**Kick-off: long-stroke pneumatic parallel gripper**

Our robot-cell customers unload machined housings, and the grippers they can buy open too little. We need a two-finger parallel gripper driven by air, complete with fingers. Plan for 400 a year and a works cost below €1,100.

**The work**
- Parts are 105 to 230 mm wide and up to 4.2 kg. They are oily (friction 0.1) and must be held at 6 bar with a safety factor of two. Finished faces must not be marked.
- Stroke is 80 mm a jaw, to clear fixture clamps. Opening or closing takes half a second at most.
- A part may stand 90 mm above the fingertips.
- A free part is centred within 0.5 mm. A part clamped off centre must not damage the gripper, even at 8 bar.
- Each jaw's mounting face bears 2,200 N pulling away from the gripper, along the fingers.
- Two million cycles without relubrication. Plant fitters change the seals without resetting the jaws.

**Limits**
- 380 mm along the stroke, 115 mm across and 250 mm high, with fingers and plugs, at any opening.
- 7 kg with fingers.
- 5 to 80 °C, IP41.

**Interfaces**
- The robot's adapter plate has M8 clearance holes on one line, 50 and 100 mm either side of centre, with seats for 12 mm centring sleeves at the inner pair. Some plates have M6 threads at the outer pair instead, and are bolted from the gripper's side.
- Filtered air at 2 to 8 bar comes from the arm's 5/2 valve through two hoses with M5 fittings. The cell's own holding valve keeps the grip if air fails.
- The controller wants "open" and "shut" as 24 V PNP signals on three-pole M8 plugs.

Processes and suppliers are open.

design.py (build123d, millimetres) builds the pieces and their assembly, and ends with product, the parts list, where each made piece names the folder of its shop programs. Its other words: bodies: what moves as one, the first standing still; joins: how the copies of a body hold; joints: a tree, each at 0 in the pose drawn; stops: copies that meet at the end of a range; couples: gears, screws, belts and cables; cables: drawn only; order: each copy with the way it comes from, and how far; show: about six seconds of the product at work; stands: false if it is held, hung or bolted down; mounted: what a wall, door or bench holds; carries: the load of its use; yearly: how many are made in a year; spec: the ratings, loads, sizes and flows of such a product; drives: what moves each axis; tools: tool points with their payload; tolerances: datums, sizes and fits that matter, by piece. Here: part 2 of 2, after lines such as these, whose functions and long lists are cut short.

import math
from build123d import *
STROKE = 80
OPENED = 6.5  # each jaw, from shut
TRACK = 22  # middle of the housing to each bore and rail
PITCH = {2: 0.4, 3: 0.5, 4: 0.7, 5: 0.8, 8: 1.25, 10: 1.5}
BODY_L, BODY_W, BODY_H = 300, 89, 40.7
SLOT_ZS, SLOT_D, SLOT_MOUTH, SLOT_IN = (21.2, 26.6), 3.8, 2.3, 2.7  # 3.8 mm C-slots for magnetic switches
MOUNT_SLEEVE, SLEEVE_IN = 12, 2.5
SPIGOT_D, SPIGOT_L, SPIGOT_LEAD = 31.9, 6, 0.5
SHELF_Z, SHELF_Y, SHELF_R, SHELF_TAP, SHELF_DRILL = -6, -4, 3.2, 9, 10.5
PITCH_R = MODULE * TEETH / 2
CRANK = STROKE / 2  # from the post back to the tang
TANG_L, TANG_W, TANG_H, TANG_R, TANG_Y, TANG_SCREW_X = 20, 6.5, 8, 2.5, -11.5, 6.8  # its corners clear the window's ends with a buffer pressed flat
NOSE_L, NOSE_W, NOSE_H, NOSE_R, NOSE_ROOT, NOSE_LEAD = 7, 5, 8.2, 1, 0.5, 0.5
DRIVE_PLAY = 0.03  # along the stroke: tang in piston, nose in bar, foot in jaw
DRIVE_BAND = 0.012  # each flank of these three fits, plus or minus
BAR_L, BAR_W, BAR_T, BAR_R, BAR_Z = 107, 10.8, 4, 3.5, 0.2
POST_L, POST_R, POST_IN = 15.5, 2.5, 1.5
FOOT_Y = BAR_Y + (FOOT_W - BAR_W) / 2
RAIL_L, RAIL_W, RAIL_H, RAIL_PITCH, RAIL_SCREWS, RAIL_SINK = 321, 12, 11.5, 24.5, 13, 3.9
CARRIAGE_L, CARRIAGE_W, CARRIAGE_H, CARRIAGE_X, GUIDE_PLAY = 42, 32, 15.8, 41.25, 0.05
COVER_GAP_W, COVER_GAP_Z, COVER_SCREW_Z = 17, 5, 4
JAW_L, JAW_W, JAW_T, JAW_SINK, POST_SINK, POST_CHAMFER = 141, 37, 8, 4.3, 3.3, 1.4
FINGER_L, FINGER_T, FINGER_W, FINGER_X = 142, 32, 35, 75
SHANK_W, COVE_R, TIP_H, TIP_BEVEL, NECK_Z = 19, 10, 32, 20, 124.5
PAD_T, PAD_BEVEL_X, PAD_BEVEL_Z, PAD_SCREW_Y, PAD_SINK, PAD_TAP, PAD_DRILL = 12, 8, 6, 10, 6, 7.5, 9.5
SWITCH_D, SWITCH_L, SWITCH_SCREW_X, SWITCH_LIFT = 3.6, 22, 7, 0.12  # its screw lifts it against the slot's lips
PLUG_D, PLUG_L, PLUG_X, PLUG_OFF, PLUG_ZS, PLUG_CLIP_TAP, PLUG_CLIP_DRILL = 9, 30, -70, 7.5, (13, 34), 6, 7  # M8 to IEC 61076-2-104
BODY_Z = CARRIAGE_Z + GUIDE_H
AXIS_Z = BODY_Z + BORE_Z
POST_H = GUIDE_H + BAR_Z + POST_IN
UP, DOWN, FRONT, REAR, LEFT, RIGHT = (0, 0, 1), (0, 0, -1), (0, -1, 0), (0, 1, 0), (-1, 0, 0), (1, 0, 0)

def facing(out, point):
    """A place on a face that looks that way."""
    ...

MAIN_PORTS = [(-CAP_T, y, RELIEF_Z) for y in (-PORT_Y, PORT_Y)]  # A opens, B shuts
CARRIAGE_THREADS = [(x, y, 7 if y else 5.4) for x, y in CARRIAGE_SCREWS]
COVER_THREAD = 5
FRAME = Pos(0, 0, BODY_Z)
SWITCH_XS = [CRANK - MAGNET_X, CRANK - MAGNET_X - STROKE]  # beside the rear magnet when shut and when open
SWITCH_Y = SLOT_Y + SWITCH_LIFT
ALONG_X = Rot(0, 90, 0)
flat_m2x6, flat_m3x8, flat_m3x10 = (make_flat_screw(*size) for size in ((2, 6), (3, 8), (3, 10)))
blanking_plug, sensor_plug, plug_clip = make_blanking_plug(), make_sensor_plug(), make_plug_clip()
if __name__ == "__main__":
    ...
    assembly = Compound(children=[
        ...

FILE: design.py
        *[FRAME * facing(REAR, (PLUG_X, BODY_W / 2 + PLUG_OFF - PLUG_D / 2, z)) * flat_m3x8 for z in PLUG_ZS],  # Clip screw
        *[FRAME * Pos(PLUG_X, BODY_W / 2 + PLUG_OFF, z) * ALONG_X * sensor_plug for z in PLUG_ZS],  # Sensor plug
    ])


def copies(name, count, group=0):
    """The names of a piece's copies, in groups of count: one group for each jaw, cap or carriage."""
    return [f"{name}-{group * count + k + 1}" for k in range(count)]


def put(names, way, travel, turned=False):
    """A step of assembly; turned is for pieces set half round, which come from the other side."""
    x, y, z = way
    return {"put": names, "from": [-x, -y, z] if turned else [x, y, z], "travel": travel}


def jaw_body(k):
    counts = {"Piston": 1, "Piston head": 2, "Piston seal": 2, "Guide band": 2, "Head ring": 2, "Head screw": 2, "Magnet": 1, "Rack": 1, "Rack dowel": 1, "Rack screw": 2,
              "Tang": 1, "Tang screw": 2, "Driver": 1, "Dust strip": 1,
              "Carriage": 2, "Return cap": 4, "Oil reservoir": 2, "Wiper": 4, "Carriage cover": 2, "Cover screw": 4, "Base jaw": 1, "Carriage screw": 12, "Post screw": 4,
              "Intermediate jaw": 1, "Jaw sleeve": 2, "Jaw screw": 8, "Finger": 1, "Finger sleeve": 2, "Finger screw": 4, "Gusset": 1, "Gusset screw": 4, "Nose screw": 1, "Pad": 1, "Pad screw": 2}
    return [copy for name, count in counts.items() for copy in copies(name, count, k)]


def piston_steps(k):
    """The piston goes in without its heads, and its tang clocks it in the window."""
    return [
        {"group": f"piston {k + 1}", "steps": [
            {"put": copies("Piston", 1, k)},
            put(copies("Rack dowel", 1, k), REAR, 20, k),
            put(copies("Rack", 1, k), REAR, 20, k),
            put(copies("Rack screw", 2, k), REAR, 20, k),
            put(copies("Magnet", 1, k), FRONT, 10, k)]},
        put([f"@piston {k + 1}"], LEFT, 230, k),
        put(copies("Tang", 1, k), DOWN, 30),
        put(copies("Tang screw", 2, k), DOWN, 35)]


def head_steps(k):
    """The piston is pushed to that end of its bore, so a seal passes nothing but the lead-in."""
    turned = k in (1, 2)
    return [
        {"group": f"head {k + 1}", "steps": [
            {"put": copies("Piston head", 1, k)},
            put(copies("Piston seal", 1, k), LEFT, 15, turned),
            {"put": copies("Guide band", 1, k), "in_place": "opened"},
            put(copies("Head ring", 1, k), RIGHT, 10, turned)]},
        put([f"@head {k + 1}"], LEFT, 110, turned),
        put(copies("Head screw", 1, k), LEFT, 120, turned)]


def driver_steps(k):
    return [
        {"group": f"driver {k + 1}", "steps": [{"put": copies("Driver", 1, k)}, put(copies("Dust strip", 1, k), UP, 10)]},
        put([f"@driver {k + 1}"], DOWN, 30)]


def cap_steps(k, name, plugs):
    out, inward = (RIGHT, LEFT) if k else (LEFT, RIGHT)
    return [
        {"group": name.lower(), "steps": [
            {"put": [f"{name}-1"]},
            put(copies("Buffer", 2, k), inward, 10),
            put(copies("Spigot ring", 2, k), inward, 10),
            put(copies("Passage ring", 2, k), inward, 10),
            *[put(names, way, 15) for names, way in plugs]]},
        put([f"@{name.lower()}"], out, 30),
        put(copies("Cap screw", 6, k), out, 25)]


def carriage_steps(k):
    turned = k in (1, 2)
    front, rear = copies("Cover screw", 2, k)
    return [
        {"group": f"carriage {k + 1}", "steps": [
            {"put": copies("Carriage", 1, k) + copies("Return cap", 2, k) + copies("Oil reservoir", 1, k) + copies("Wiper", 2, k)},
            put(copies("Carriage cover", 1, k), RIGHT, 70, turned),
            put([front], FRONT, 10, turned),
            put([rear], REAR, 10, turned)]},
        put([f"@carriage {k + 1}"], RIGHT, 170, turned)]


def base_jaw_steps(k):
    return [put(copies(name, count, k), DOWN, 20) for name, count in (("Base jaw", 1), ("Carriage screw", 12), ("Post screw", 4))]


def finger_steps(k):
    return [
        {"group": f"finger {k + 1}", "steps": [
            {"put": copies("Finger", 1, k)},
            put(copies("Pad", 1, k), LEFT, 20, k),
            put(copies("Pad screw", 2, k), LEFT, 20, k),
            put(copies("Finger sleeve", 2, k), UP, 10),
            put(copies("Intermediate jaw", 1, k), UP, 20),
            put(copies("Finger screw", 4, k), UP, 25),
            put(copies("Gusset", 1, k), FRONT, 30, k),
            put(copies("Gusset screw", 4, k), FRONT, 20, k),
            put(copies("Nose screw", 1, k), UP, 25),
            put(copies("Jaw sleeve", 2, k), UP, 10)]},
        put([f"@finger {k + 1}"], DOWN, 30),
        put(copies("Jaw screw", 8, k), DOWN, 70)]


def lead(k):
    """A switch's lead: along its slot, out through the slot's mouth, and over to its plug."""
    slot_z, plug_z, leave = BODY_Z + SLOT_ZS[k], BODY_Z + PLUG_ZS[k], PLUG_X + PLUG_L / 2 + 30
    points = [(SWITCH_XS[k] - SWITCH_L / 2, SWITCH_Y, slot_z), (leave + 2, SWITCH_Y, slot_z), (leave - 11, BODY_W / 2 + 2, slot_z), (PLUG_X + PLUG_L / 2, BODY_W / 2 + PLUG_OFF, plug_z)]
    return {"d": 2, "finish": "black rubber", "through": [["frame", list(point), list(LEFT)] for point in points]}


def made(folder, material, finish, **more):
    return {"folder": folder, "material": material, "finish": finish, **more}


def bought(name, material, finish, grams, **more):
    return {"bought": name, "material": material, "finish": finish, "grams": grams, **more}


def thread(male, m, start, end):
    return {"male": male, "d": m, "pitch": PITCH[m], "from": list(start), "to": list(end)}


def flanks(width, x, y, z):
    """The two faces of a fit along the stroke, about its middle."""
    return [{"at": [x + side * width / 2, y, z], "place": DRIVE_BAND} for side in (-1, 1)]


BRONZE, BLACK, DARK = "#a0946c anodised", "#26272b anodised", "#3c3d42 anodised"
CARRIAGE = "roller carriage for the 12 mm rail, preloaded, sealed and lubricated for life"
GRIP, GRIP_8_BAR, SPEED = 420, 560, 250  # N a jaw at 6 and at 8 bar; mm/s
PORT_A, PORT_B = ([x + 2 - BODY_L / 2, y, BODY_Z + z] for x, y, z in MAIN_PORTS)
CHAMBER_X = BODY_L / 2 - SPIGOT_L - 0.5

product = {
    "name": "Long-stroke pneumatic parallel gripper",
    "yearly": 400,
    "pieces": {
        "Housing": made("housing", "aluminium 6061-T6", BRONZE),
        "Port cap": made("port_cap", "aluminium 6061-T6", BLACK),
        "End cap": made("end_cap", "aluminium 6061-T6", BLACK),
        "Nut bar": made("nut_bar", "steel C45", "blackened steel"),
        # Bores, seals, teeth, tangs and dust strips run in grease
        "Piston": made("piston", "aluminium 6061-T6", "aluminium"),
        "Piston head": made("piston_head", "aluminium 6061-T6", "aluminium"),
        "Tang": made("tang", "alloy steel 42CrMo4", "steel"),
        "Rack": made("rack", "alloy steel 42CrMo4", "steel"),
        "Pinion": made("pinion", "case-hardening steel 16MnCr5", "steel"),
        "Axle": made("axle", "bearing steel 100Cr6", "steel"),
        "Pinion cover": made("pinion_cover", "aluminium 6061-T6", BRONZE),
        "Driver": made("driver", "alloy steel 42CrMo4", "nickel"),
        "Dust strip": made("dust_strip", "stainless spring steel 301", "stainless steel"),
        "Slot liner": made("slot_liner", "spring steel", "blackened steel", flexible=True),
        "Carriage cover": made("carriage_cover", "aluminium 6061-T6", BRONZE),
        "Base jaw": made("base_jaw", "aluminium 6061-T6", BLACK),
        "Intermediate jaw": made("intermediate_jaw", "steel C45", "blackened steel"),
        "Finger": made("finger", "aluminium 6061-T6", DARK),
        "Gusset": made("gusset", "aluminium 6061-T6", DARK),
        "Pad": made("pad", "PA6", "#ddd88c plastic"),
        "Badge": made("badge", "PET", "#12306b plastic"),
        # A guide maker supplies the rails and carriages to this gripper's sizes
        "Rail": bought("profiled roller guide rail 12 x 321", "bearing steel 100Cr6", "steel", 290),
        "Carriage": bought(CARRIAGE, "bearing steel 100Cr6", "steel", 118,
                           threads=[thread(False, 4, (x, y, 0), (x, y, deep)) for x, y, deep in CARRIAGE_THREADS]
                           + [thread(False, 2, (0, side * CARRIAGE_W / 2, COVER_SCREW_Z), (0, side * (CARRIAGE_W / 2 - COVER_THREAD), COVER_SCREW_Z)) for side in (-1, 1)]),
        "Return cap": bought(CARRIAGE, "acetal (POM)", "black plastic", 2),
        "Oil reservoir": bought(CARRIAGE, "acetal (POM)", "black plastic", 3),
        "Wiper": bought(CARRIAGE, "rubber NBR", "black rubber", 0.8),
        "Piston seal": bought("pneumatic piston seal 32 x 24 x 3.25, NBR", "rubber NBR", "black rubber", 1.2),
        "Guide band": bought("guide band 1.5 thick for a 4.2 groove, filled PTFE", "PTFE", "#6b5a45 plastic", 1.5, flexible=True),
        "Buffer": bought("buffer ring 16 x 10 x 3, polyurethane", "TPU", "#d9a441 rubber", 0.5),
        "Spigot ring": {"bought": "ORING 29x1.5", "material": "rubber NBR"},
        "Passage ring": {"bought": "ORING 3.5x1", "material": "rubber NBR"},
        "Head ring": {"bought": "ORING 12x1", "material": "rubber NBR"},
        "Magnet": {"bought": "MAGNET 5x3"},
        "Bush": bought("wrapped flanged bush 6 x 8 x 4 to ISO 3547, bronze lined with PTFE", "phosphor bronze", "bronze", 1.2),
        "Rack dowel": {"bought": "ISO2338 4x10"},
        "Mounting sleeve": bought("centring sleeve 12 x 5, hardened", "steel C45", "steel", 2.2),
        "Jaw sleeve": bought("centring sleeve 7 x 4, hardened", "steel C45", "steel", 0.7),
        "Finger sleeve": bought("centring sleeve 8 x 4, hardened", "steel C45", "steel", 0.8),
        # The three sizes of set screw shut the cross drillings, and are set with thread sealant
        "Riser plug": {"bought": "ISO4026 M3x3"},
        "Duct plug": {"bought": "ISO4026 M4x4"},
        "Port plug": {"bought": "ISO4026 M5x5"},
        "Blanking plug": bought("blanking plug M5 with sealing face", "free-cutting steel 11SMnPb30", "blackened steel", 1, threads=[thread(True, 5, (0, 0, 0), (0, 0, -4))]),
        # Accessories, on the rear side. A switch is sold with its screw, lead and plug as one, and they are listed apart
        "Magnetic switch": bought("magnetic switch for 3.8 mm C-slot, 24 V PNP 50 mA", "PA6", "black plastic", 2,
                                  threads=[thread(False, 2, (SWITCH_SCREW_X, SWITCH_D / 2, 0), (SWITCH_SCREW_X, -SWITCH_D / 2, 0))]),
        "Switch screw": {"bought": "ISO4026 M2x3"},
        "Sensor plug": bought("M8 plug, three poles, 24 V 3 A", "PA6", "black plastic", 5),
        "Plug clip": bought("clip for M8 plug", "acetal (POM)", "black plastic", 0.7),
        # ISO 4762 screws are class 12.9, zinc flake or black; every fastening screw is set with medium thread locker.
        # M3 are tightened to 1.7 N m (3.5 kN), M4 to 3.4 N m (5.3 kN) and M5 to 6 N m (7.5 kN); screws through plastics to 0.4 N m
        **{name: {"bought": size, "finish": "zinc steel"} for size, names in {
            "ISO4762 M3x8": ("Post screw",),
            "ISO4762 M3x12": ("Rack screw", "Rail screw", "Pad screw"),
            "ISO4762 M3x16": ("Tang screw",),
            "ISO4762 M4x8": ("Carriage screw",),
            "ISO4762 M4x12": ("Gusset screw",),
            "ISO4762 M4x16": ("Cap screw", "Nose screw"),
            "ISO4762 M4x20": ("Head screw",),
            "ISO4762 M5x16": ("Finger screw",),
            "ISO10642 M2x6": ("Cover screw",),
            "ISO10642 M3x8": ("Clip screw",),
            "ISO10642 M3x10": ("Pinion cover screw",)}.items() for name in names},
        "Jaw screw": {"bought": "ISO4762 M4x12", "finish": "blackened steel"},
    },
    "bodies": {"frame": ["Housing-1"], "front jaw": jaw_body(0), "rear jaw": jaw_body(1), "pinion": ["Pinion-1", *copies("Bush", 2)]},
    "joins": [
        ["Axle-1", "Housing-1", "press"],
        *[[bush, "Pinion-1", "press"] for bush in copies("Bush", 2)],
        ["Badge-1", "Housing-1", "glue"],
        *[[sleeve, "Housing-1", "rests"] for sleeve in copies("Mounting sleeve", 2)],  # until the robot's adapter shuts them in
        *[[buffer, cap, "press"] for k, cap in enumerate(("Port cap-1", "End cap-1")) for buffer in copies("Buffer", 2, k)],
        *[[f"Magnet-{k}", f"Piston-{k}", "glue"] for k in (1, 2)],
        *[[f"Sensor plug-{k}", f"Plug clip-{k}", "snap"] for k in (1, 2)],
    ],
    "tolerances": {
        "Piston": {"features": flanks(TANG_L + DRIVE_PLAY, 0, TANG_Y, SHELF_Z - TANG_H / 4)},
        "Tang": {"features": flanks(TANG_L, 0, 0, -TANG_H / 4) + flanks(NOSE_L, 0, 0, BAR_T / 2 - TANG_H - NOSE_H)},
        "Driver": {"features": flanks(NOSE_L + DRIVE_PLAY, -CRANK, TANG_Y, BAR_T / 2) + flanks(POST_L, 0, FOOT_Y, POST_IN / 2 - POST_H)},
        "Base jaw": {"features": flanks(POST_L + DRIVE_PLAY, 0, FOOT_Y, JAW_T - POST_IN / 2)},
    },
    "joints": [
        {"name": "front jaw", "type": "slide", "on": "frame", "moves": "front jaw", "at": [OPENED, -TRACK, BODY_Z - RAIL_H / 2], "axis": [1, 0, 0], "range": [-OPENED, STROKE - OPENED]},
        {"name": "rear jaw", "type": "slide", "on": "frame", "moves": "rear jaw", "at": [-OPENED, TRACK, BODY_Z - RAIL_H / 2], "axis": [-1, 0, 0], "range": [-OPENED, STROKE - OPENED]},
        {"name": "pinion", "type": "hinge", "on": "frame", "moves": "pinion", "at": [0, 0, AXIS_Z], "axis": [0, 0, 1]},
    ],
    "couples": [
        {"follows": "pinion", "drive": "front jaw", "ratio": math.degrees(1 / PITCH_R), "between": ["Pinion-1", "Rack-1"]},
        {"follows": "rear jaw", "drive": "pinion", "ratio": math.radians(PITCH_R), "between": ["Rack-2", "Pinion-1"]},
    ],
    "stops": [
        {"joint": "front jaw", "at": -OPENED, "between": ["Piston head-1", "Buffer-1"]},
        {"joint": "front jaw", "at": STROKE - OPENED, "between": ["Piston head-2", "Buffer-3"]},
        {"joint": "rear jaw", "at": -OPENED, "between": ["Piston head-3", "Buffer-4"]},
        {"joint": "rear jaw", "at": STROKE - OPENED, "between": ["Piston head-4", "Buffer-2"]},
    ],
    "drives": [{"joint": jaw, "by": ["Housing-1", f"Piston-{k + 1}"], "rated": GRIP, "peak": GRIP_8_BAR, "speed": SPEED, "brake": False} for k, jaw in enumerate(("front jaw", "rear jaw"))],
    "tools": [{"on": "Pad-1", "at": [OPENED + FINGER_X - FINGER_T / 2 - PAD_T, 0, TIP_H / 2], "payload_kg": 4.2}],
    # Air, 2 to 8 bar, 0.27 l a cycle, from the arm's 5/2 valve, throttles and holding valve, whose stop circuit vents or traps it.
    #   Port A, the front one, opens: left end of the front bore, and by the lower passage the right end of the rear bore.
    #   Port B, the rear one, shuts: left end of the rear bore, and by the upper passage the right end of the front bore.
    # 24 V DC from the controller's fused sensor supply, by three cores to each switch: plus, minus, and 50 mA at most to a digital input.
    #   Sensor plug-1 to Magnetic switch-1: shut. Sensor plug-2 to Magnetic switch-2: open. No lead crosses a joint.
    "cables": [lead(0), lead(1)],
    "order": [
        {"put": ["Housing-1"]},
        put(["Axle-1"], DOWN, 45),
        put(copies("Nut bar", 2), LEFT, 310),
        *piston_steps(0), *piston_steps(1),
        *[step for k in range(4) for step in head_steps(k)],
        *cap_steps(0, "Port cap", [(["Riser plug-1"], DOWN), (["Duct plug-1", *copies("Port plug", 2)], UP), (copies("Port plug", 2, 1), REAR)]),
        *cap_steps(1, "End cap", [(["Duct plug-2", "Duct plug-3"], UP), (copies("Blanking plug", 2), RIGHT)]),
        # Timing: both pistons are pushed onto their buffers at the shut ends. The pinion's teeth are even in number,
        # so it is only turned on its axle until it drops into both racks.
        {"group": "pinion", "steps": [{"put": ["Pinion-1"]}, put(["Bush-1"], UP, 15), put(["Bush-2"], DOWN, 15)]},
        put(["@pinion"], DOWN, 35),
        put(["Pinion cover-1"], DOWN, 20),
        put(copies("Pinion cover screw", 2), DOWN, 15),
        put(copies("Slot liner", 2), DOWN, 15),
        put(copies("Rail", 2), DOWN, 30),
        put(copies("Rail screw", 2 * RAIL_SCREWS), DOWN, 20),
        *driver_steps(0), *driver_steps(1),
        *[step for k in range(4) for step in carriage_steps(k)],
        *base_jaw_steps(0), *base_jaw_steps(1),
        put(copies("Magnetic switch", 2), RIGHT, 190),
        put(copies("Switch screw", 2), REAR, 10),
        put(copies("Plug clip", 2), REAR, 15),
        put(copies("Clip screw", 2), REAR, 20),
        put(copies("Sensor plug", 2), REAR, 15),
        put(["Badge-1"], FRONT, 10),
        *finger_steps(0), *finger_steps(1),
        put(copies("Mounting sleeve", 2), UP, 10),
    ],
    "show": [
        {"move": {"front jaw": STROKE - OPENED}, "seconds": 1.3},
        {"move": {"front jaw": -OPENED}, "seconds": 1.3},
        {"move": {"front jaw": -OPENED}, "seconds": 0.6},
        {"move": {"front jaw": STROKE - OPENED}, "seconds": 1.3},
        {"move": {"front jaw": 0}, "seconds": 1.3},
    ],
    "carries": [{"on": ["Pad-1", "Pad-2"], "newtons": 42}],
    "stands": False,  # it hangs from a robot, in a fenced cell: the jaws have no guard of their own
    "mounted": ["Housing-1"],
    "spec": {
        "grams": 4370 + 2 * 420 + 2 * 450,
        "size": [RAIL_L, None, BODY_Z + BODY_H + SLEEVE_IN],
        "volts": 24,
        "ip": 41,
        "mates": [["Housing-1", "M8"], ["Port cap-1", "M5"]],
        "loads": [
            {"on": "Pad-1", "newtons": 2 * GRIP_8_BAR, "way": [1, 0, 0]},  # a fixed workpiece off the middle takes both pistons' force
            {"on": "Pad-2", "newtons": GRIP_8_BAR, "way": [-1, 0, 0]},
            {"on": "Base jaw-1", "newtons": 2200, "way": [0, 0, -1]},
            {"in": "Housing-1", "bar": 8},
        ],
        "flows": [
            {"of": "air", "bar": 8, "in": port, "out": [end * CHAMBER_X, end * side * TRACK, AXIS_Z], "bore": 2.5}
            for port, side in ((PORT_A, 1), (PORT_B, -1)) for end in (-1, 1)
        ],
    },
}
